We sell skateboard decks and wheels to shops and want our own skateboard truck, the steering axle that sits under each end of the board. Street riders buy most of our boards; they jump, hit kerbs and slide along rails on their trucks.

1. Volume: 100,000 trucks a year.
2. Deck: it bolts to four holes on 41.3 x 54.0 mm centres with 10-32 bolts. For our 8.25 in decks the axle measures 208 to 211 mm end to end.
3. Wheels: each end takes a wheel on two 608 bearings (8 x 22 x 7 mm), 24 mm over the inner races, held by the usual 5/16-24 nut for a 1/2 in socket.
4. Height: axle centre 50 to 54 mm from the deck face, to pair with trucks already on boards.
5. Steering: the deck leans 15 degrees each way before metal meets metal inside the truck. At that lean the axle steers at least 14 degrees. It centres itself.
6. Adjustment: the rider sets the steering stiffness with one common hand tool, truck on the board. The setting stays put, and nothing touches the deck at any setting.
7. Rails: whatever the rider adjusts sits at least 3 mm below the surface that slides, as delivered.
8. Loads on one truck: 2,000 N on landing (a 100 kg rider, doubled), 1,000 N from a kerb, 1,000 N in a sideways slide. Safety factor 1.5 against bending or breaking.
9. Mass: 420 g at most, without wheels and bearings.
10. Outdoor use in grit and damp. Parts that wear come out with hand tools.
11. Cost to make: 16 dollars or less.
12. Our works has forging, extrusion, machining, a light-metal foundry, presses, plastics and rubber moulding, and finishing. Nearby suppliers offer cold forming, springs, sintered parts, heat treatment, plating and fasteners.

**Design reasoning**

**What the street does to it**

I measure heights from the deck face, with the truck standing on it. The landing is 2,000 N toward the deck, or 1,000 N a wheel. The kerb pushes the axle along the board with 1,000 N, and the slide pushes it endways with the same. Riders also want to tune the steering, so the part they turn must be reachable and yet stay off the rail.

**Keeping the bolt under the rail**

A hanger carries the axle. It rests on a pivot at one end and is held by a ring between two rubber bushings on a bolt, the kingpin. The bushings are both spring and adjustment.

The usual kingpin points outward with a locknut on top. An 8 mm thin locknut on the upper washer would reach 24 + 38 x cos 19° = 59.9 mm at its centre and about 62 at its edge. The hanger's crest is at 61.3, so the nut would hit the rail first. I turn the bolt round. Its head is 3.8 mm tall, tops out at 57.3 and leaves 4.0 mm. The nut goes inside the baseplate.

**The line that turns lean into steer**

The hanger turns about the line from the pivot's ball to the middle of the ring. These lie 28.2 mm apart both along the board and in height, so the line stands at 45 degrees to the deck. At 15 degrees of lean, tan(steer) = sin 15° x tan 45°, or 14.5 degrees. The brief asks for 14.

With the ball 5 mm farther from the ring, the line would stand at 40.4 degrees and the axle would steer only 12.4. The near ball has its price: the cup under it carries more of a landing, 2,000 x 23.5 / 28.2 = 1,670 N instead of 2,000 x 23.5 / 33.2 = 1,420 N, taking both reactions as upright. The cup's life at that load has to be tested. The socket keeps a wall of about 4.5 mm toward the hollow.

**Rubber, washers and ring**

Both bushings are poured polyurethane of 90 Shore A, 24.5 mm wide at the ring. The lower is 15.5 tall and squeezed by 1 mm as delivered; the upper is 10.5 and squeezed by 0.7. They therefore stay in contact at centre. Drawn steel cup washers hold their outer ends.

The hanger swings 23 degrees each way, which tips the ring about 21 degrees on the kingpin. The ring's hole is 15 mm in a 3 mm web, and clears the 9.525 mm pin by about 1.7 at that angle.

The pivot's 10.5 mm ball end sits in a moulded urethane cup with a 2.25 mm wall, so aluminium never rubs on aluminium.

**One key, and a setting that stays**

The kingpin is a 3/8-24 bolt of boron steel with a socket for a 5.5 mm or 7/32 in key. Threads cut straight into the aluminium would wear with every adjustment, and the bolt's side load would work on them. A steel sleeve nut is pressed into the baseplate instead. Its hexagon is 16.5 across corners between walls 15.2 to 15.8 apart, so the rider needs no second tool. The press is a light one, 0.02 mm without a knurl, because the nut has to come out again. It grips with about 33 MPa over 490 mm², or 2,400 N at a friction of 0.15, and a hammer overcomes that.

The upper part of the sleeve is a plain bore that carries the full shank. A kerb puts 1,000 x 39.7 / 28.2 = 1,410 N on the ring, 1,330 of it square to the pin. Over 18.1 mm to the sleeve and a section modulus of 80.6 mm³, that is 300 MPa. The 4.5 mm bore takes 22% of the shank's weight and 5% of its bending strength.

Soft bushings clamp a thread poorly, so a nylon ring crimped into the nut grips it. From the delivered setting the pin goes in 3 mm, 2.8 turns, until its shank lands on the nut's thread. The tip is then still 1.0 mm clear of the deck.

**Hanger and axle in one pour**

The axle is 7.94 mm 42CrMo4. A wheel's load acts 13.2 mm outside its support: 1,000 x 13.2 / 49.1 = 270 MPa. Toughened to HRC 32, the steel has about three times that in hand. Titanium would save some 35 g of the axle's 81, but the mass target doesn't need it and the cost target forbids it.

Pressing the axle in would need a hole 143 mm deep, 18 diameters. I cast the hanger round it, with knurls on the buried part to hold it in a slide. Zinc plating would melt in the pour, so the axle is blackened.

**Which casting**

Zinc alloy casts cheaply but weighs about 2.5 times as much; the roughly 200 g in the two castings would alone exceed 420 g. Forged and milled aluminium is strong but costs too much cutting. Pressure die casting is the cheapest in aluminium, but its trapped gas blisters in heat treatment. Both castings are therefore gravity die cast A356, treated to T6. That asks for draft, fillets and even walls.

The baseplate's tower is hollow from the deck side, which saves about 20 g and makes room for the nut. The deck face, bolt holes, pivot socket and sleeve bore are machined.

**The small pieces**

The kingpin and sleeve nut are cold formed, the washers drawn from strip, the cup and locking ring injection moulded. Axle nuts and four thin axle washers are bought.

**Putting it together**

1. Crimp the locking ring into the sleeve nut, and press the nut into the baseplate from the deck side.
2. Push in the pivot cup; lay on the lower washer and bushing.
3. Set the hanger's pivot in the cup and its ring on the bushing.
4. Add the upper bushing and washer, and screw in the kingpin to its set height.
5. Fit two washers and a nut at each axle end.

**Against the brief**

- Volume: served by dies, cold forming and moulding; output not worked out.
- Deck: met. 5.2 mm holes on the pattern for 4.83 mm bolts; axle 209 mm.
- Wheels: met. 33 mm free at each end, 24.9 between washers.
- Height: met, 52.0 mm.
- Lean: met, 16.7 degrees at full swing (tan 23° x cos 45° = 0.30). I estimate 0.8 mm left at the upper washer; fully tightened, it touches at about 23 degrees of swing, still beyond the 20.8 that 15 degrees of lean takes. Wheels of 56 mm touch the deck just before 15 degrees of lean. That can stop the board and throw the rider, so the pack has to limit the truck to wheels of 54 mm. Their smaller radius gives 1 mm, or about half a degree more; where they touch has to be tried on a deck. That is still short of 16.7 degrees, so the hazard stays open: the hanger needs a stop between 15 degrees and the wheel's touch, which isn't in the model yet.
- Steer: met as delivered, 14.5 degrees against 14; missed fully tightened. If the bushings share the pin's 3 mm equally, the ring sinks 1.5, the line falls to 43.1 degrees and the axle steers 13.6. The pivot socket has to move nearer the ring, or the ring higher.
- Self-centring: to be tested.
- Adjustment: one key, met; deck clearance, met, 1.0 mm at the tightest. Whether the setting holds is to be tested.
- Rails: met, 4.0 mm as delivered. It falls to 2.4 with the bushings fully slack.
- Loads: to be tested. In a landing the axle has a factor near 3, and the hanger's arms see about 75 MPa. The kingpin's thread end should see about as much as its shank, and its fatigue life is unproved.
- Mass: met, 368 g calculated.
- Weather: to be tested. The blackened axle will rust sooner than the zinc-plated parts; its bare ends need a coating after the pour, still to be chosen.
- Wearing parts: met. The bushings, washers and cup come free with the kingpin out. The nylon locking ring is crimped into the sleeve nut, so the two are one spare. With the truck off the deck and the hanger off, the kingpin is screwed in until its shank lands on the nut's thread; a hammer on its head then drives the nut out on the deck side, and the new one is tapped in from there. Whether kerbs wear the aluminium round the nut has to be tested.
- Cost: not costed; pieces, tooling and assembly have to be added up against the 16 dollars. Casting round the axle, cold forming and bought nuts serve it.

Other weak spots: only 7 mm of thread is engaged in steel, because the rest of the sleeve guides the shank. The upper bushing seat has a sharp inner corner, and needs a radius like the lower seat's 0.5 mm. First castings should be cut open at the hub and under the pivot socket to look for voids.

design.py (build123d, millimetres) builds the pieces and their assembly, and ends with product, the parts list, where each made piece names the folder of its shop programs. Its other words: bodies: what moves as one, the first standing still; joins: how the copies of a body hold; joints: a tree, each at 0 in the pose drawn; holds_by: the pair that keeps a setting, or hand, or load; springs: their two ends; order: each copy with the way it comes from, and how far; show: about six seconds of the product at work; stands: false if it is held, hung or bolted down; mounted: what a wall, door or bench holds; set: formed after fitting; comes_out: pulls right out; part_of: the larger machine; carries: the load of its use; yearly: how many are made in a year; spec: the ratings, loads, sizes and flows of such a product.

FILE: design.py
"""Skateboard truck with a hollow inverted kingpin, standing on its deck face."""
import functools
import math

from build123d import *


# Baseplate
PLATE_W, PLATE_L, PLATE_T = 53.5, 74, 6
PLATE_DRAFT, PLATE_CORNER_R, PLATE_EDGE_R = 4, 2, 1.5
BOLT_X, BOLT_Y, BOLT_HOLE = 41.3, 54, 5.2  # standard deck pattern, for 10-32 bolts
TOWER_W, TOWER_DRAFT, FRONT_LEAN, REAR_LEAN = 25, 10, 20, 20
SEAT_Y, SEAT_Z, KING_TILT = -15, 24, 19  # middle of the kingpin seat, and the kingpin's lean
SOCKET_Y, SOCKET_Z, PIVOT_TILT = 17, 17.5, 20  # mouth of the pivot socket, and the pivot's lean; the steering line stands at 45 degrees
POCKET_W, POCKET_DRAFT, POCKET_R, POCKET_EDGE_R = 16.4, 2, 1.2, 0.7  # its sides keep the sleeve nut from turning
SHOULDER_DEPTH, SHOULDER_FRONT, SHOULDER_BACK = 13, 9.4, 12  # the pocket's roof, on which the sleeve nut bears
ROOF_T, HOLLOW_BACK = 4.5, 24  # hollow behind the nut; it leaves the pivot socket its wall
SLEEVE_BORE = 12.5  # reamed

# Hanger: its origin lies on the axle, and z runs along the kingpin
AXLE_OFFSET, AXLE_RISE = 18.5, 36  # from the kingpin seat, across and along the kingpin
HANGER_W, END_R, RIM_R, STEM_ROOT_R = 143, 0.8, 0.8, 2
# The beam's sections wrap three circles: x; crest y, z, r; front edge y, z, r; rear edge y, z, r
BEAM = [
    (0, 0.5, 1, 8.5, -35, -18.3, 4.2, 16.5, -17.5, 3.5),
    (6, 0.5, 1, 8.5, -33.5, -18.3, 4.2, 16, -17.5, 3.5),
    (11, 0.5, 1, 8.5, -30.5, -18.6, 4, 14, -14.5, 3.5),
    (14.5, 0.5, 1, 8.5, -25.5, -19, 4, 13, -12.5, 3.5),
    (18, 0.5, 1, 8.5, -19.5, -17, 3.5, 12, -11.5, 3.5),
    (23, 0.5, 1, 8.5, -14, -11.5, 3.5, 11, -10, 3.5),
    (30, 0.5, 1, 8.5, -11, -6.5, 3.5, 10.5, -8, 3.5),
    (38, 0.5, 1, 8.5, -9.5, -4, 4, 10, -6, 4),
    (46, 0, 0.7, 8.7, -9.2, -2.5, 5, 9.5, -3, 5),
    (51, 0, 0.5, 8.8, -9.1, -1, 7, 9.1, -1, 7),
    (55, 0, 0.1, 9.1, -9.2, -0.1, 9.1, 9.2, -0.1, 9.1),
    (63, 0, 0.1, 8.7, -8.8, -0.1, 8.7, 8.8, -0.1, 8.7),
    (HANGER_W / 2, 0, 0.1, 7.7, -7.8, -0.1, 7.7, 7.8, -0.1, 7.7),
]
FRONT_FLANK_R = 30
BELLY_R, REAR_FLANK_R = -140, 1000  # the underside bulges, so that the lower seat has its wall all round
WEB_LOW, WEB_HIGH, RING_HOLE = 16, 19, 15  # web between the bushing seats
SEAT_D, SEAT_DRAFT, SEAT_R = 25.2, 5, 0.5  # takes bushings of up to 25
# The upper seat flares into the recess, clear of the upper washer at full swing: height, width, length, squareness
RECESS = [(WEB_HIGH, SEAT_D, SEAT_D, 2), (21.3, 25.5, 25.4, 2), (21.5, 28, 25.5, 2), (22.5, 33, 25.6, 2.2), (29, 35, 25.9, 2.6),
          (36, 37.5, 26.3, 2.9), (41, 39, 27.2, 4.2), (48, 40, 30, 5)]
WINDOW_W, WINDOW_H = 15, 5  # oval that bares the axle; sunk 1.5 so that the wall round it fills
PIVOT_D, PIVOT_DEPTH = 10.5, 5.5  # the pivot's ball end, and its centre under the socket's mouth
RELIEF_D, RELIEF_DEPTH = 9.6, 0.4  # cast in each end round the axle, so that the facing cutter stays clear of it
STEM_D, STEM_NECK, STEM_FLARE, STEM_L, STEM_BLEND_R = 16, 1.5, 5, 22, 3

# Axle: 5/16 in seats for 608 bearings, and 5/16-24 UNF threads
AXLE_L, AXLE_D, AXLE_THREAD_L, TIP_CHAMFER, PITCH = 209, 7.94, 10, 0.8, 25.4 / 24
KNURL_FROM, KNURL_TO = 25, 60  # on each arm, buried in the casting
NUT_AF, NUT_H, NUT_HEX_H, NUT_CROWN_D, NUT_CROWN_R, NUT_MOUTH = 12.7, 6.5, 4.3, 12.2, 1.1, 9.6
NOTCHES, NOTCH_W, NOTCH_DEPTH = 6, 0.8, 0.3  # stake marks in the nut's crimped lip
INSERT_D, INSERT_BORE, INSERT_H = 10.6, 7.9, 1.8  # the nylon is drawn as the thread has opened it
SPEED_RING_D, SPEED_RING_BORE, SPEED_RING_T, SPEED_RING_STEP = 11.5, 8.1, 0.8, 1.1

# Kingpin: 3/8-24 UNF thread, and a socket for a 7/32 in or 5.5 mm hexagon key
HEAD_Z, HEAD_D, HEAD_RIM, HEAD_TOP_D, HEAD_H, HEAD_R = 30, 15.2, 1.3, 8.4, 3.8, 0.4
KING_D, KING_L, KING_THREAD_L, KING_BORE = 9.525, 50, 14, 4.5  # the thread ends deep in the sleeve, below the greatest bending
KEY_AF, KEY_DEPTH = 5.6, 2.6  # its floor lies inside the head

# Sleeve nut and its nylon locking ring
SLEEVE_D, SLEEVE_L, SLEEVE_LEAD, HEX_AF, HEX_H = 12.52, 12.7, 0.3, 14.3, 3  # a light press, so that a hammer can drive the nut out
GUIDE_D, SLEEVE_THREAD_L = 9.65, 7  # above its thread, the sleeve's plain bore carries the kingpin's shank
COLLAR_D, COLLAR_WALL, LIP_BORE = 14.2, 1, 11
LOCK_D = COLLAR_D - 2 * COLLAR_WALL
STAKES, STAKE_D = 6, 1  # the collar is staked into grooves in the ring's rim, so that the ring cannot turn
LOCK_H, LOCK_MOULDED_BORE, LOCK_LEAD = 2.5, 8.6, 0.4  # a straight bore under the thread's pitch diameter
GATE_NOTCH_W, GATE_NOTCH_DEPTH = 2.5, 0.6  # in the ring's rim; it keeps the gate's vestige off the collar
LOCK_BORE = 9.45  # as the thread has opened it; the nylon that it displaces is drawn in the crimp's mouth

# Cup washers: diameter, height, outer bend radius, thickness
LOWER_T, UPPER_T, WASHER_BORE = 1.5, 1.2, 10
LOWER_WASHER = (27.4, 4.7, 5, LOWER_T)
UPPER_WASHER = (22.2, 3, 4, UPPER_T)

# Bushings: free height, nose diameter, nose radius, lean of the flank
BUSHING_D, BUSHING_BORE, BUSHING_DRAFT = 24.5, 9.6, 0.6
LOWER_H, UPPER_H = 15.5, 10.5  # the factory setting squeezes them by 1 and 0.7 against the hanger's web
LOWER_BUSHING = (LOWER_H, 20, 2, 1)
UPPER_BUSHING = (UPPER_H, 17.6, 3, 10)  # its nose fits the inside of the upper washer

# Pivot cup
CUP_D, CUP_PROUD = 15, 0.5
CUP_DRAFT, CUP_FLARE = 0.6, 10  # the flared bore lets the stem rock
BEAD_GRIP, BEAD_R, BEAD_DEPTH = 0.4, 0.8, 2  # a bead round the cup is so much wider than the socket

SWING = 23
# From its factory setting the kingpin goes in until its plain shank lands on the sleeve's thread; its tip is then 1 mm short of the deck
THREAD_LEFT = (HEAD_Z - KING_L + KING_THREAD_L) - (SLEEVE_THREAD_L - HEX_H - SHOULDER_DEPTH)
TIGHTEN = round(360 * THREAD_LEFT / PITCH)

SEAT = Location((0, SEAT_Y, SEAT_Z), (-KING_TILT, 0, 0))
SOCKET = Location((0, SOCKET_Y, SOCKET_Z), (PIVOT_TILT, 0, 0))
HANGER = SEAT * Pos(0, AXLE_OFFSET, AXLE_RISE)
RING, STEM = HANGER.inverse() * SEAT, HANGER.inverse() * SOCKET  # both as the hanger sees them
FLIP = Rot(180, 0, 0)
ON_BASE = (Align.CENTER, Align.CENTER, Align.MIN)


def tan(degrees):
    return math.tan(math.radians(degrees))


def spot(place, y, z):
    """A point in the middle plane of that frame."""
    return (place * Pos(0, y, z)).position


def crossing(a, slope_a, b, slope_b):
    """Where two lines meet, each given by a point and its angle."""
    run = (b[1] - a[1] + (a[0] - b[0]) * tan(slope_b)) / (tan(slope_a) - tan(slope_b))
    return a[0] + run, a[1] + run * tan(slope_a)


def thimble(d, draft, top):
    """A drafted pin that rises to z = top from a ball end of diameter d at the pivot's centre."""
    tip, touch = (0, -PIVOT_DEPTH - d / 2), Vector(d / 2, 0).rotate(Axis.Z, -draft) + (0, -PIVOT_DEPTH)
    with BuildPart() as pin:
        with BuildSketch(Plane.XZ):
            with BuildLine():
                Polyline(tip, (0, top), (touch.X + (top - touch.Y) * tan(draft), top), touch)
                RadiusArc(touch, tip, d / 2)
            make_face()
        revolve(axis=Axis.Z)
    return pin.part


def plate_block():
    """Flange and tower: the side view, cut to the front view."""
    front, rear, seat, socket = (-PLATE_L / 2, 0), (PLATE_L / 2, 0), (SEAT_Y, SEAT_Z), (SOCKET_Y, SOCKET_Z)
    peak, valley = crossing(front, 90 - FRONT_LEAN, seat, -KING_TILT), crossing(seat, -KING_TILT, socket, PIVOT_TILT)
    with BuildPart() as block:
        with BuildSketch(Plane.YZ):
            Polygon(front, rear, crossing(rear, 90 + REAR_LEAN, socket, PIVOT_TILT), valley, peak, align=None)
        extrude(amount=PLATE_W, both=True)
        with BuildSketch(Plane.XZ):
            Trapezoid(PLATE_W, PLATE_T, 90 - PLATE_DRAFT, align=ON_BASE[1:])
            with Locations((0, PLATE_T)):
                Trapezoid(TOWER_W, peak[1], 90 - TOWER_DRAFT, align=ON_BASE[1:])
        extrude(amount=PLATE_L, both=True, mode=Mode.INTERSECT)
        fillet([e for e in block.edges() if abs(e.center().X) > TOWER_W and 1 < e.center().Z < PLATE_T - 1], PLATE_CORNER_R)
        fillet([e for e in block.edges() if e.bounding_box().min.Z > 1], PLATE_EDGE_R)
    return block.part


def plate_pocket():
    """The room for the sleeve nut and the hollow behind it, open to the deck."""
    corners = [(-SHOULDER_FRONT, -SHOULDER_DEPTH), (SHOULDER_BACK, -SHOULDER_DEPTH), (SHOULDER_BACK, -ROOF_T), (HOLLOW_BACK, -ROOF_T)]
    roof = [tuple(spot(SEAT, *corner))[1:] for corner in corners]
    (y0, z0), (y1, z1), under = roof[0], roof[-1], -3
    with BuildPart() as pocket:
        with BuildSketch(Plane.YZ) as side:
            Polygon((y0 - (z0 - under) * tan(KING_TILT), under), (y1 + (z1 - under) * tan(TOWER_DRAFT), under), *roof[::-1], align=None)
            fillet([v for v in side.vertices() if v.Y > 0], POCKET_R)
        extrude(amount=POCKET_W, both=True)
        with BuildSketch(Plane.XZ):
            with Locations((0, under)):
                Trapezoid(POCKET_W, SEAT_Z, 90 - POCKET_DRAFT, align=ON_BASE[1:])
        extrude(amount=PLATE_L, both=True, mode=Mode.INTERSECT)
        fillet([e for e in pocket.edges() if e.center().Z > 0], POCKET_EDGE_R)
    return pocket.part


def make_baseplate():
    with BuildPart() as plate:
        add(plate_block())
        add([plate_pocket(), SOCKET * thimble(CUP_D, 0, 1)], mode=Mode.SUBTRACT)
        with Locations(SEAT):
            Hole(SLEEVE_BORE / 2, SHOULDER_DEPTH + 1)
        with GridLocations(BOLT_X, BOLT_Y, 2, 2):
            Hole(BOLT_HOLE / 2)
    return plate.part


def faired(rows):
    """Twice as many rows, on the cubic B-spline that these span."""
    blend = lambda weights, near: [sum(w * v for w, v in zip(weights, column)) / sum(weights) for column in zip(*near)]
    out = [rows[0], blend((25, 22, 1), rows[:3])]
    for k in range(1, len(rows) - 1):
        out.append(blend((1, 4, 1), rows[k - 1:k + 2]))
        out.append(blend((1, 23, 23, 1), rows[k - 1:k + 3]) if k < len(rows) - 2 else blend((1, 22, 25), rows[-3:]))
    return out + [rows[-1]]


def smooth_face(points):
    return Face(Wire(Edge.make_spline(points, periodic=True, parameters=list(range(len(points) + 1)))))


def beam_rows():
    return faired([(-x, *rest) for x, *rest in BEAM[:0:-1]] + BEAM)


def beam_section(x, crest_y, crest_z, crest_r, front_y, front_z, front_r, rear_y, rear_z, rear_r):
    """Three circles, joined by tangent flanks; a flank of negative radius bulges."""
    crest = Vector(crest_y, crest_z), crest_r
    front = Vector(front_y + front_r, front_z), front_r
    rear = Vector(rear_y - rear_r, rear_z), rear_r
    top = at = Vector(crest_y, crest_z + crest_r)
    way, arcs = Vector(-1, 0), []
    for (a, r), (b, s), flank in ((crest, front, FRONT_FLANK_R), (front, rear, BELLY_R), (rear, crest, REAR_FLANK_R)):
        d = (b - a).length
        angle = math.degrees(math.acos((d ** 2 + (flank + r) ** 2 - (flank + s) ** 2) / (2 * d * (flank + r))))
        hub = a + (b - a).normalized().rotate(Axis.Z, -angle) * (flank + r)
        for centre, radius in ((a, r), (b, s)):
            arcs.append(Edge.make_tangent_arc(at, way, centre + (hub - centre) * radius / (flank + radius)))
            at, way = arcs[-1] @ 1, arcs[-1] % 1
    outline = Wire([*arcs, Edge.make_tangent_arc(at, way, top)])
    return Plane.YZ.offset(x) * smooth_face(outline.positions([k / 44 for k in range(44)]))


def recess_section(z, width, length, n):
    ways = [Vector(0, -1).rotate(Axis.Z, a) for a in range(0, 360, 15)]
    return RING * Pos(0, 0, z) * smooth_face([v / (abs(2 * v.X / width) ** n + abs(2 * v.Y / length) ** n) ** (1 / n) for v in ways])


@functools.cache
def hanger_body():
    """The hanger's outer shape, before the axle takes its room."""
    with BuildPart() as hanger:
        loft([beam_section(*row) for row in beam_rows()])
        fillet([f.edge() for f in hanger.faces().filter_by(Axis.X)], END_R)
        with BuildSketch(Plane(STEM * Rot(90, 0, 0))) as stem:
            with BuildLine():
                tip, equator = (0, -PIVOT_DEPTH - PIVOT_D / 2), (PIVOT_D / 2, -PIVOT_DEPTH)
                Polyline(equator, (PIVOT_D / 2, STEM_NECK), (STEM_D / 2, STEM_FLARE), (STEM_D / 2, STEM_L), (0, STEM_L), tip)
                RadiusArc(equator, tip, PIVOT_D / 2)
            make_face()
            fillet(stem.vertices().filter_by_position(Axis.Y, 0, STEM_FLARE), STEM_BLEND_R)
        revolve(axis=Axis(STEM))
        fillet(hanger.faces().sort_by(SortBy.AREA)[-1].inner_wires()[0].edges(), STEM_ROOT_R)
        loft([recess_section(*row) for row in faired(faired(RECESS))], mode=Mode.SUBTRACT)
        fillet(hanger.faces().sort_by(SortBy.AREA)[-1].inner_wires().sort_by(Axis.Z)[-1].edges(), RIM_R)
        with BuildPart(mode=Mode.SUBTRACT) as seat:
            with BuildSketch(Plane(RING * Pos(0, 0, WEB_LOW))):
                Circle(SEAT_D / 2)
            extrude(amount=-5, taper=-SEAT_DRAFT)
            fillet(seat.edges().sort_by(Axis.Z)[-1], SEAT_R)
        with BuildSketch(Plane(RING * Pos(0, 0, WEB_LOW))):
            Circle(RING_HOLE / 2)
        extrude(amount=WEB_HIGH - WEB_LOW, taper=-SEAT_DRAFT, mode=Mode.SUBTRACT)
    return hanger.part


def make_hanger():
    """Cast round the axle."""
    with BuildPart() as hanger:
        add(hanger_body())
        with BuildSketch(Plane.XZ):
            Ellipse(WINDOW_W / 2, WINDOW_H / 2)
        extrude(amount=AXLE_OFFSET, mode=Mode.SUBTRACT)
        with Locations(*[Rot(0, 90 * side, 0) * Pos(0, 0, HANGER_W / 2 - RELIEF_DEPTH) for side in (1, -1)]):
            Cylinder(RELIEF_D / 2, 2 * RELIEF_DEPTH, align=ON_BASE, mode=Mode.SUBTRACT)
        Cylinder(AXLE_D / 2, AXLE_L, rotation=(0, 90, 0), mode=Mode.SUBTRACT)
    return hanger.part


def make_axle():
    with BuildPart() as axle:
        Cylinder(AXLE_D / 2, AXLE_L)
        chamfer(axle.edges().filter_by(GeomType.CIRCLE), TIP_CHAMFER)
    return axle.part


def kingpin_head():
    """The head's outline, from the shank to the axis; it bears at z = 0."""
    with BuildLine() as outline:
        FilletPolyline((KING_D / 2, -1), (KING_D / 2, 0), (HEAD_D / 2, 0), (HEAD_D / 2, HEAD_RIM), (HEAD_TOP_D / 2, HEAD_H), (0, HEAD_H), radius=HEAD_R)
    return outline.wire()


def make_kingpin():
    head = kingpin_head()
    with BuildPart() as pin:
        with BuildSketch(Plane.XZ):
            with BuildLine():
                add(head)
                Polyline(head @ 1, (0, -KING_L), (KING_D / 2 - TIP_CHAMFER, -KING_L), (KING_D / 2, TIP_CHAMFER - KING_L), head @ 0)
            make_face()
        revolve(axis=Axis.Z)
        with BuildSketch(Plane.XY.offset(HEAD_H)):
            RegularPolygon(KEY_AF / 2, 6, major_radius=False)
        extrude(amount=-KEY_DEPTH, mode=Mode.SUBTRACT)
        Hole(KING_BORE / 2)
    return pin.part


def sleeve_nut_open(collar_h):
    """The shoulder bears at z = 0; the collar stands straight, as it does before crimping."""
    with BuildPart() as nut:
        Cylinder(SLEEVE_D / 2, SLEEVE_L, align=ON_BASE)
        chamfer(nut.edges().sort_by(Axis.Z)[-1], SLEEVE_LEAD)
        with BuildSketch():
            RegularPolygon(HEX_AF / 2, 6, major_radius=False)
        extrude(amount=-HEX_H)
        with BuildSketch(Plane.XY.offset(-HEX_H)):
            Circle(COLLAR_D / 2)
            Circle(LOCK_D / 2, mode=Mode.SUBTRACT)
        extrude(amount=-collar_h)
        Hole(KING_D / 2)
        with Locations((0, 0, SLEEVE_L)):
            CounterSinkHole(GUIDE_D / 2, GUIDE_D / 2 + SLEEVE_LEAD, SLEEVE_L + HEX_H - SLEEVE_THREAD_L, 90)
    return nut.part


def stakes():
    with BuildPart() as ribs:
        with PolarLocations(LOCK_D / 2, STAKES, 180 / STAKES):
            Cylinder(STAKE_D / 2, LOCK_H, align=ON_BASE)
    return ribs.part


def make_sleeve_nut():
    with BuildPart() as nut:
        add(sleeve_nut_open(LOCK_H))
        with Locations((0, 0, -HEX_H - LOCK_H)):
            add(stakes())
        with BuildSketch(Plane.XY.offset(-HEX_H - LOCK_H)):
            Circle(COLLAR_D / 2)
            Circle(LIP_BORE / 2, mode=Mode.SUBTRACT)
        extrude(amount=-COLLAR_WALL)
        fillet(nut.edges().group_by(Axis.Z)[0].sort_by(SortBy.LENGTH)[-1], 0.8 * COLLAR_WALL)
    return nut.part


def plain_ring(d, bore, height):
    with BuildPart() as ring:
        Cylinder(d / 2, height, align=ON_BASE)
        Hole(bore / 2)
    return ring.part


def moulded_ring():
    with BuildPart() as ring:
        add(plain_ring(LOCK_D, LOCK_MOULDED_BORE, LOCK_H))
        chamfer(ring.edges().group_by(Axis.Z)[-1].sort_by(SortBy.LENGTH)[0], LOCK_LEAD)
        add(stakes(), mode=Mode.SUBTRACT)
        with Locations((LOCK_D / 2, 0)):
            Box(2 * GATE_NOTCH_DEPTH, GATE_NOTCH_W, LOCK_H, align=ON_BASE, mode=Mode.SUBTRACT)
    return ring.part


def make_locking_ring():
    with BuildPart() as ring:
        add(moulded_ring())
        with Locations((0, 0, -COLLAR_WALL)):
            Cylinder(LIP_BORE / 2, COLLAR_WALL, align=ON_BASE)
        Hole(LOCK_BORE / 2)
    return ring.part


def round_can(d, bend, inset=0):
    """The outside of a cup washer, or with an inset its inside."""
    with BuildPart(Plane.XY.offset(inset)) as can:
        Cylinder(d / 2 - inset, 2 * bend, align=ON_BASE)
        fillet(can.edges().sort_by(Axis.Z)[0], bend - inset)
    return can.part


def cup_washer(d, height, bend, t):
    with BuildPart() as cup:
        add(round_can(d, bend))
        add(round_can(d, bend, t), mode=Mode.SUBTRACT)
        split(bisect_by=Plane.XY.offset(height), keep=Keep.BOTTOM)
        Hole(WASHER_BORE / 2)
    return cup.part


def make_lower_washer():
    return cup_washer(*LOWER_WASHER)


def make_upper_washer():
    return cup_washer(*UPPER_WASHER)


def bushing(height, nose_d, nose_r, lean):
    """A barrelled cone with its wide end on z = 0."""
    wide, nose = (BUSHING_D / 2, 0), (nose_d / 2, height)
    with BuildPart() as cone:
        with BuildSketch(Plane.XZ) as half:
            with BuildLine():
                Polyline(wide, (BUSHING_BORE / 2 + height * tan(BUSHING_DRAFT), 0), (BUSHING_BORE / 2, height), nose)
                TangentArc(wide, nose, tangent=(-tan(lean), 1))
            make_face()
            fillet(half.vertices().group_by(Axis.Y)[-1].sort_by(Axis.X)[-1], nose_r)
        revolve(axis=Axis.Z)
    return cone.part


def make_lower_bushing():
    return bushing(*LOWER_BUSHING)


def make_upper_bushing():
    return bushing(*UPPER_BUSHING)


def make_pivot_cup():
    with BuildPart() as cup:
        add(thimble(CUP_D, CUP_DRAFT, CUP_PROUD))
        with Locations((0, 0, -BEAD_DEPTH)):
            Torus((CUP_D + BEAD_GRIP) / 2 - BEAD_R, BEAD_R)
        add(thimble(PIVOT_D, CUP_FLARE, 1), mode=Mode.SUBTRACT)
    return cup.part


def make_axle_nut():
    with BuildPart() as nut:
        with BuildSketch():
            RegularPolygon(NUT_AF / 2, 6, major_radius=False)
        extrude(amount=NUT_H)
        with BuildSketch(Plane.XZ) as half:
            r, corner = NUT_CROWN_D / 2, 0.6 * NUT_AF
            bevel = (corner - r) * tan(30)
            Polygon((0, 0), (r, 0), (corner, bevel), (corner, NUT_HEX_H - bevel), (r, NUT_HEX_H), (r, NUT_H), (0, NUT_H), align=None)
            fillet(half.vertices().group_by(Axis.Y)[-1].sort_by(Axis.X)[-1], NUT_CROWN_R)
        revolve(axis=Axis.Z, mode=Mode.INTERSECT)
        with Locations((0, 0, NUT_HEX_H)):
            Cylinder(INSERT_D / 2, INSERT_H, align=ON_BASE, mode=Mode.SUBTRACT)
            Cylinder(NUT_MOUTH / 2, NUT_H, align=ON_BASE, mode=Mode.SUBTRACT)
        with Locations((0, 0, NUT_H - NOTCH_DEPTH)), PolarLocations(NUT_MOUTH / 2, NOTCHES):
            Box(2 * NOTCH_W, NOTCH_W, NOTCH_DEPTH, align=ON_BASE, mode=Mode.SUBTRACT)
        Hole(AXLE_D / 2)
    return nut.part


def make_nut_insert():
    return plain_ring(INSERT_D, INSERT_BORE, INSERT_H)


def make_axle_washer():
    return plain_ring(SPEED_RING_D, SPEED_RING_BORE, SPEED_RING_T)

if __name__ == "__main__":
    nuts = [HANGER * Rot(0, 90 * side, 0) * Pos(0, 0, AXLE_L / 2 - NUT_H) for side in (1, -1)]
    washers = [place * Pos(0, 0, -SPEED_RING_T - k * SPEED_RING_STEP) for place in nuts for k in (1, 0)]
    sleeve = SEAT * Pos(0, 0, -SHOULDER_DEPTH) * Rot(0, 0, 30)
    assembly = Compound(children=[
        Location() * make_baseplate(),  # Baseplate-1
        sleeve * make_sleeve_nut(),  # Sleeve nut-1
        sleeve * Pos(0, 0, -HEX_H - LOCK_H) * make_locking_ring(),  # Locking ring-1
        SOCKET * make_pivot_cup(),  # Pivot cup-1
        SEAT * make_lower_washer(),  # Lower washer-1
        SEAT * Pos(0, 0, LOWER_T + LOWER_H) * FLIP * make_lower_bushing(),  # Lower bushing-1
        HANGER * make_hanger(),  # Hanger-1
        HANGER * Rot(0, 90, 0) * make_axle(),  # Axle-1
        SEAT * Pos(0, 0, HEAD_Z - UPPER_T - UPPER_H) * make_upper_bushing(),  # Upper bushing-1
        SEAT * Pos(0, 0, HEAD_Z) * FLIP * make_upper_washer(),  # Upper washer-1
        SEAT * Pos(0, 0, HEAD_Z) * make_kingpin(),  # Kingpin-1
        *[place * make_axle_washer() for place in washers],  # Axle washer
        *[place * make_axle_nut() for place in nuts],  # Axle nut
        *[place * Pos(0, 0, NUT_HEX_H) * make_nut_insert() for place in nuts],  # Nut insert
    ])


def thread(male, d, start, end):
    return {"male": male, "d": d, "pitch": PITCH, "from": [0, 0, start], "to": [0, 0, end]}


def washer_slide(n, side, **more):
    return {"name": f"slide {n}", "type": "slide", "on": "hanger", "moves": f"washer {n}", "at": HANGER.position, "axis": [-side, 0, 0], "range": [0, WHEEL_ROOM], **more}


def nut_screw(n, side):
    return {"name": f"nut {n}", "type": "screw", "on": "hanger", "moves": f"nut {n}", "at": HANGER.position, "axis": [side, 0, 0], "pitch": PITCH,
            "range": [-NUT_IN, turns_out(NUT_H)], "after": {f"slide {2 * n - 1}": WHEEL_ROOM, f"slide {2 * n}": WHEEL_ROOM},
            "holds_by": [f"Nut insert-{n}", "Axle-1"], "comes_out": True}


def turns_out(length):
    """Degrees, in whole turns, that undo so much thread."""
    return 360 * math.ceil(length / PITCH)


KING_UP, STEM_UP = Axis(SEAT).direction, Axis(SOCKET).direction
BALL = spot(SOCKET, 0, -PIVOT_DEPTH)
PIVOT_AXIS = (spot(SEAT, 0, (WEB_LOW + WEB_HIGH) / 2) - BALL).normalized()  # from the ball through the middle of the ring
UNSCREW = turns_out(KING_L - HEAD_Z - SHOULDER_DEPTH + SLEEVE_L)
NUT_IN = round(360 * (AXLE_THREAD_L - NUT_H) / PITCH)  # to the end of the axle's thread; a wheel stops it after about a turn
WHEEL_ROOM = (AXLE_L - HANGER_W) / 2 - NUT_H - SPEED_RING_STEP - SPEED_RING_T
LOCKNUT = "thin nyloc lock nut 5/16-24 UNF with nylon insert"

product = {
    "name": "Skateboard truck",
    "yearly": 100000,
    "part_of": "skateboard",
    "stands": False,
    "mounted": ["Baseplate-1"],
    "pieces": {
        # Both castings are A356-T6; the heat treatment is ordered in the casting step
        "Baseplate": {"folder": "baseplate", "material": "aluminium A356", "finish": "aluminium"},
        "Hanger": {"folder": "hanger", "material": "aluminium A356", "finish": "polished aluminium"},
        "Axle": {"folder": "axle", "material": "alloy steel 42CrMo4", "finish": "blackened steel",
                 "threads": [thread(True, AXLE_D, side * AXLE_L / 2, side * (AXLE_L / 2 - AXLE_THREAD_L)) for side in (1, -1)]},
        "Kingpin": {"folder": "kingpin", "material": "bolt steel 23MnB4", "finish": "zinc steel", "threads": [thread(True, KING_D, -KING_L, KING_THREAD_L - KING_L)]},
        "Sleeve nut": {"folder": "sleeve_nut", "material": "cold-heading steel C10C", "finish": "zinc steel", "set": True, "threads": [thread(False, KING_D, -HEX_H, SLEEVE_THREAD_L - HEX_H)]},
        "Locking ring": {"folder": "locking_ring", "material": "PA6", "finish": "white plastic", "set": True},
        "Lower washer": {"folder": "lower_washer", "material": "steel DC01", "finish": "zinc steel"},
        "Upper washer": {"folder": "upper_washer", "material": "steel DC01", "finish": "zinc steel"},
        # The bushings' rubber is poured two-part polyurethane of 90 Shore A
        "Lower bushing": {"folder": "lower_bushing", "material": "rubber", "finish": "#5c4a9c plastic"},
        "Upper bushing": {"folder": "upper_bushing", "material": "rubber", "finish": "#4c4690 plastic"},
        "Pivot cup": {"folder": "pivot_cup", "material": "TPU", "finish": "black plastic"},
        "Axle washer": {"bought": "axle washer 8.1 x 11.5 x 0.8", "material": "steel", "finish": "bronze"},
        "Axle nut": {"bought": LOCKNUT, "material": "steel", "finish": "zinc steel", "threads": [thread(False, AXLE_D, 0, NUT_HEX_H)]},
        "Nut insert": {"bought": LOCKNUT, "material": "PA6", "finish": "black plastic"},
    },
    "bodies": {
        "base": ["Baseplate-1"],
        "hanger": ["Hanger-1", "Axle-1"],
        **{f"nut {n}": [f"Axle nut-{n}", f"Nut insert-{n}"] for n in (1, 2)},
        **{f"washer {n}": [f"Axle washer-{n}"] for n in (1, 2, 3, 4)},
        "kingpin": ["Kingpin-1", "Upper washer-1"],  # the washer follows the head but need not turn with it
    },
    "joins": [
        ["Hanger-1", "Axle-1", "overmould"],  # the aluminium is cast round the knurled axle
        ["Sleeve nut-1", "Baseplate-1", "press"],
        ["Sleeve nut-1", "Locking ring-1", "crimp"],
        ["Pivot cup-1", "Baseplate-1", "press"],
    ],
    "joints": [
        # A ball in its cup and a ring between bushings make this hinge; a wheel on the deck ends its swing
        {"name": "steer", "type": "hinge", "on": "base", "moves": "hanger", "at": BALL, "axis": PIVOT_AXIS, "range": [-SWING, SWING]},
        {"name": "adjust", "type": "screw", "on": "base", "moves": "kingpin", "at": SEAT.position, "axis": KING_UP, "pitch": PITCH, "range": [-TIGHTEN, UNSCREW],
         "holds_by": ["Locking ring-1", "Kingpin-1"], "comes_out": True},
        # Until the wheels are fitted, the washers slide freely between nut and hanger.
        washer_slide(1, 1), washer_slide(2, 1, after={"slide 1": WHEEL_ROOM}),
        washer_slide(3, -1), washer_slide(4, -1, after={"slide 3": WHEEL_ROOM}),
        nut_screw(1, 1), nut_screw(2, -1),
    ],
    "springs": [
        *[{"copy": "Lower bushing-1", "from": ["base", spot(half, 0, LOWER_T)], "to": ["hanger", spot(half, 0, WEB_LOW)]}
          for half in (SEAT * Pos(side * BUSHING_D / 4, 0) for side in (1, -1))],
        {"copy": "Upper bushing-1", "from": ["hanger", spot(SEAT, 0, WEB_HIGH)], "to": ["kingpin", spot(SEAT, 0, HEAD_Z - UPPER_T)]},
    ],
    "order": [
        {"put": ["Baseplate-1"]},
        {"group": "nut", "steps": [{"put": ["Sleeve nut-1"]}, {"put": ["Locking ring-1"], "from": -KING_UP, "travel": 10}]},
        {"put": ["@nut"], "from": -KING_UP, "travel": 35},
        {"put": ["Pivot cup-1"], "from": STEM_UP, "travel": 30},
        {"put": ["Lower washer-1"], "from": KING_UP, "travel": 20},
        {"put": ["Lower bushing-1"], "from": KING_UP, "travel": 20},
        # The axle is laid in the die and the hanger is poured round it; nothing slides on
        {"group": "hanger", "steps": [{"put": ["Axle-1"]}, {"put": ["Hanger-1"], "from": [1, 0, 0], "travel": AXLE_L}]},
        {"put": ["@hanger"], "from": STEM_UP, "travel": 50},
        {"put": ["Upper bushing-1"], "from": KING_UP, "travel": 35},
        {"put": ["Upper washer-1"], "from": KING_UP, "travel": 30},
        {"put": ["Kingpin-1"], "from": KING_UP, "travel": 70},
        *[{"put": put, "from": [side, 0, 0], "travel": 20} for n, side in ((1, 1), (2, -1))
          for put in ([f"Axle washer-{2 * n - 1}"], [f"Axle washer-{2 * n}"], [f"Axle nut-{n}", f"Nut insert-{n}"])],
    ],
    "show": [
        {"move": {"steer": SWING}, "seconds": 1},
        {"move": {"steer": -SWING}, "seconds": 1.6},
        {"move": {"steer": 0}, "seconds": 0.8},
        {"move": {"adjust": -TIGHTEN}, "seconds": 1.5},
        {"move": {"adjust": 0}, "seconds": 1.1},
    ],
    "carries": [{"on": ["Axle-1"], "newtons": 1000}],
    "spec": {"size": [AXLE_L, None, None], "grams": 368, "mates": [["Axle-1", "5/16-24"]],
             "loads": [{"on": "Axle-1", "newtons": 2000, "way": [0, 0, -1]},  # a landing
                       {"on": "Axle-1", "newtons": 1000, "way": [0, -1, 0]},  # a kerb
                       {"on": "Axle-1", "newtons": 1000, "way": [1, 0, 0]}]},  # a sideways slide
}
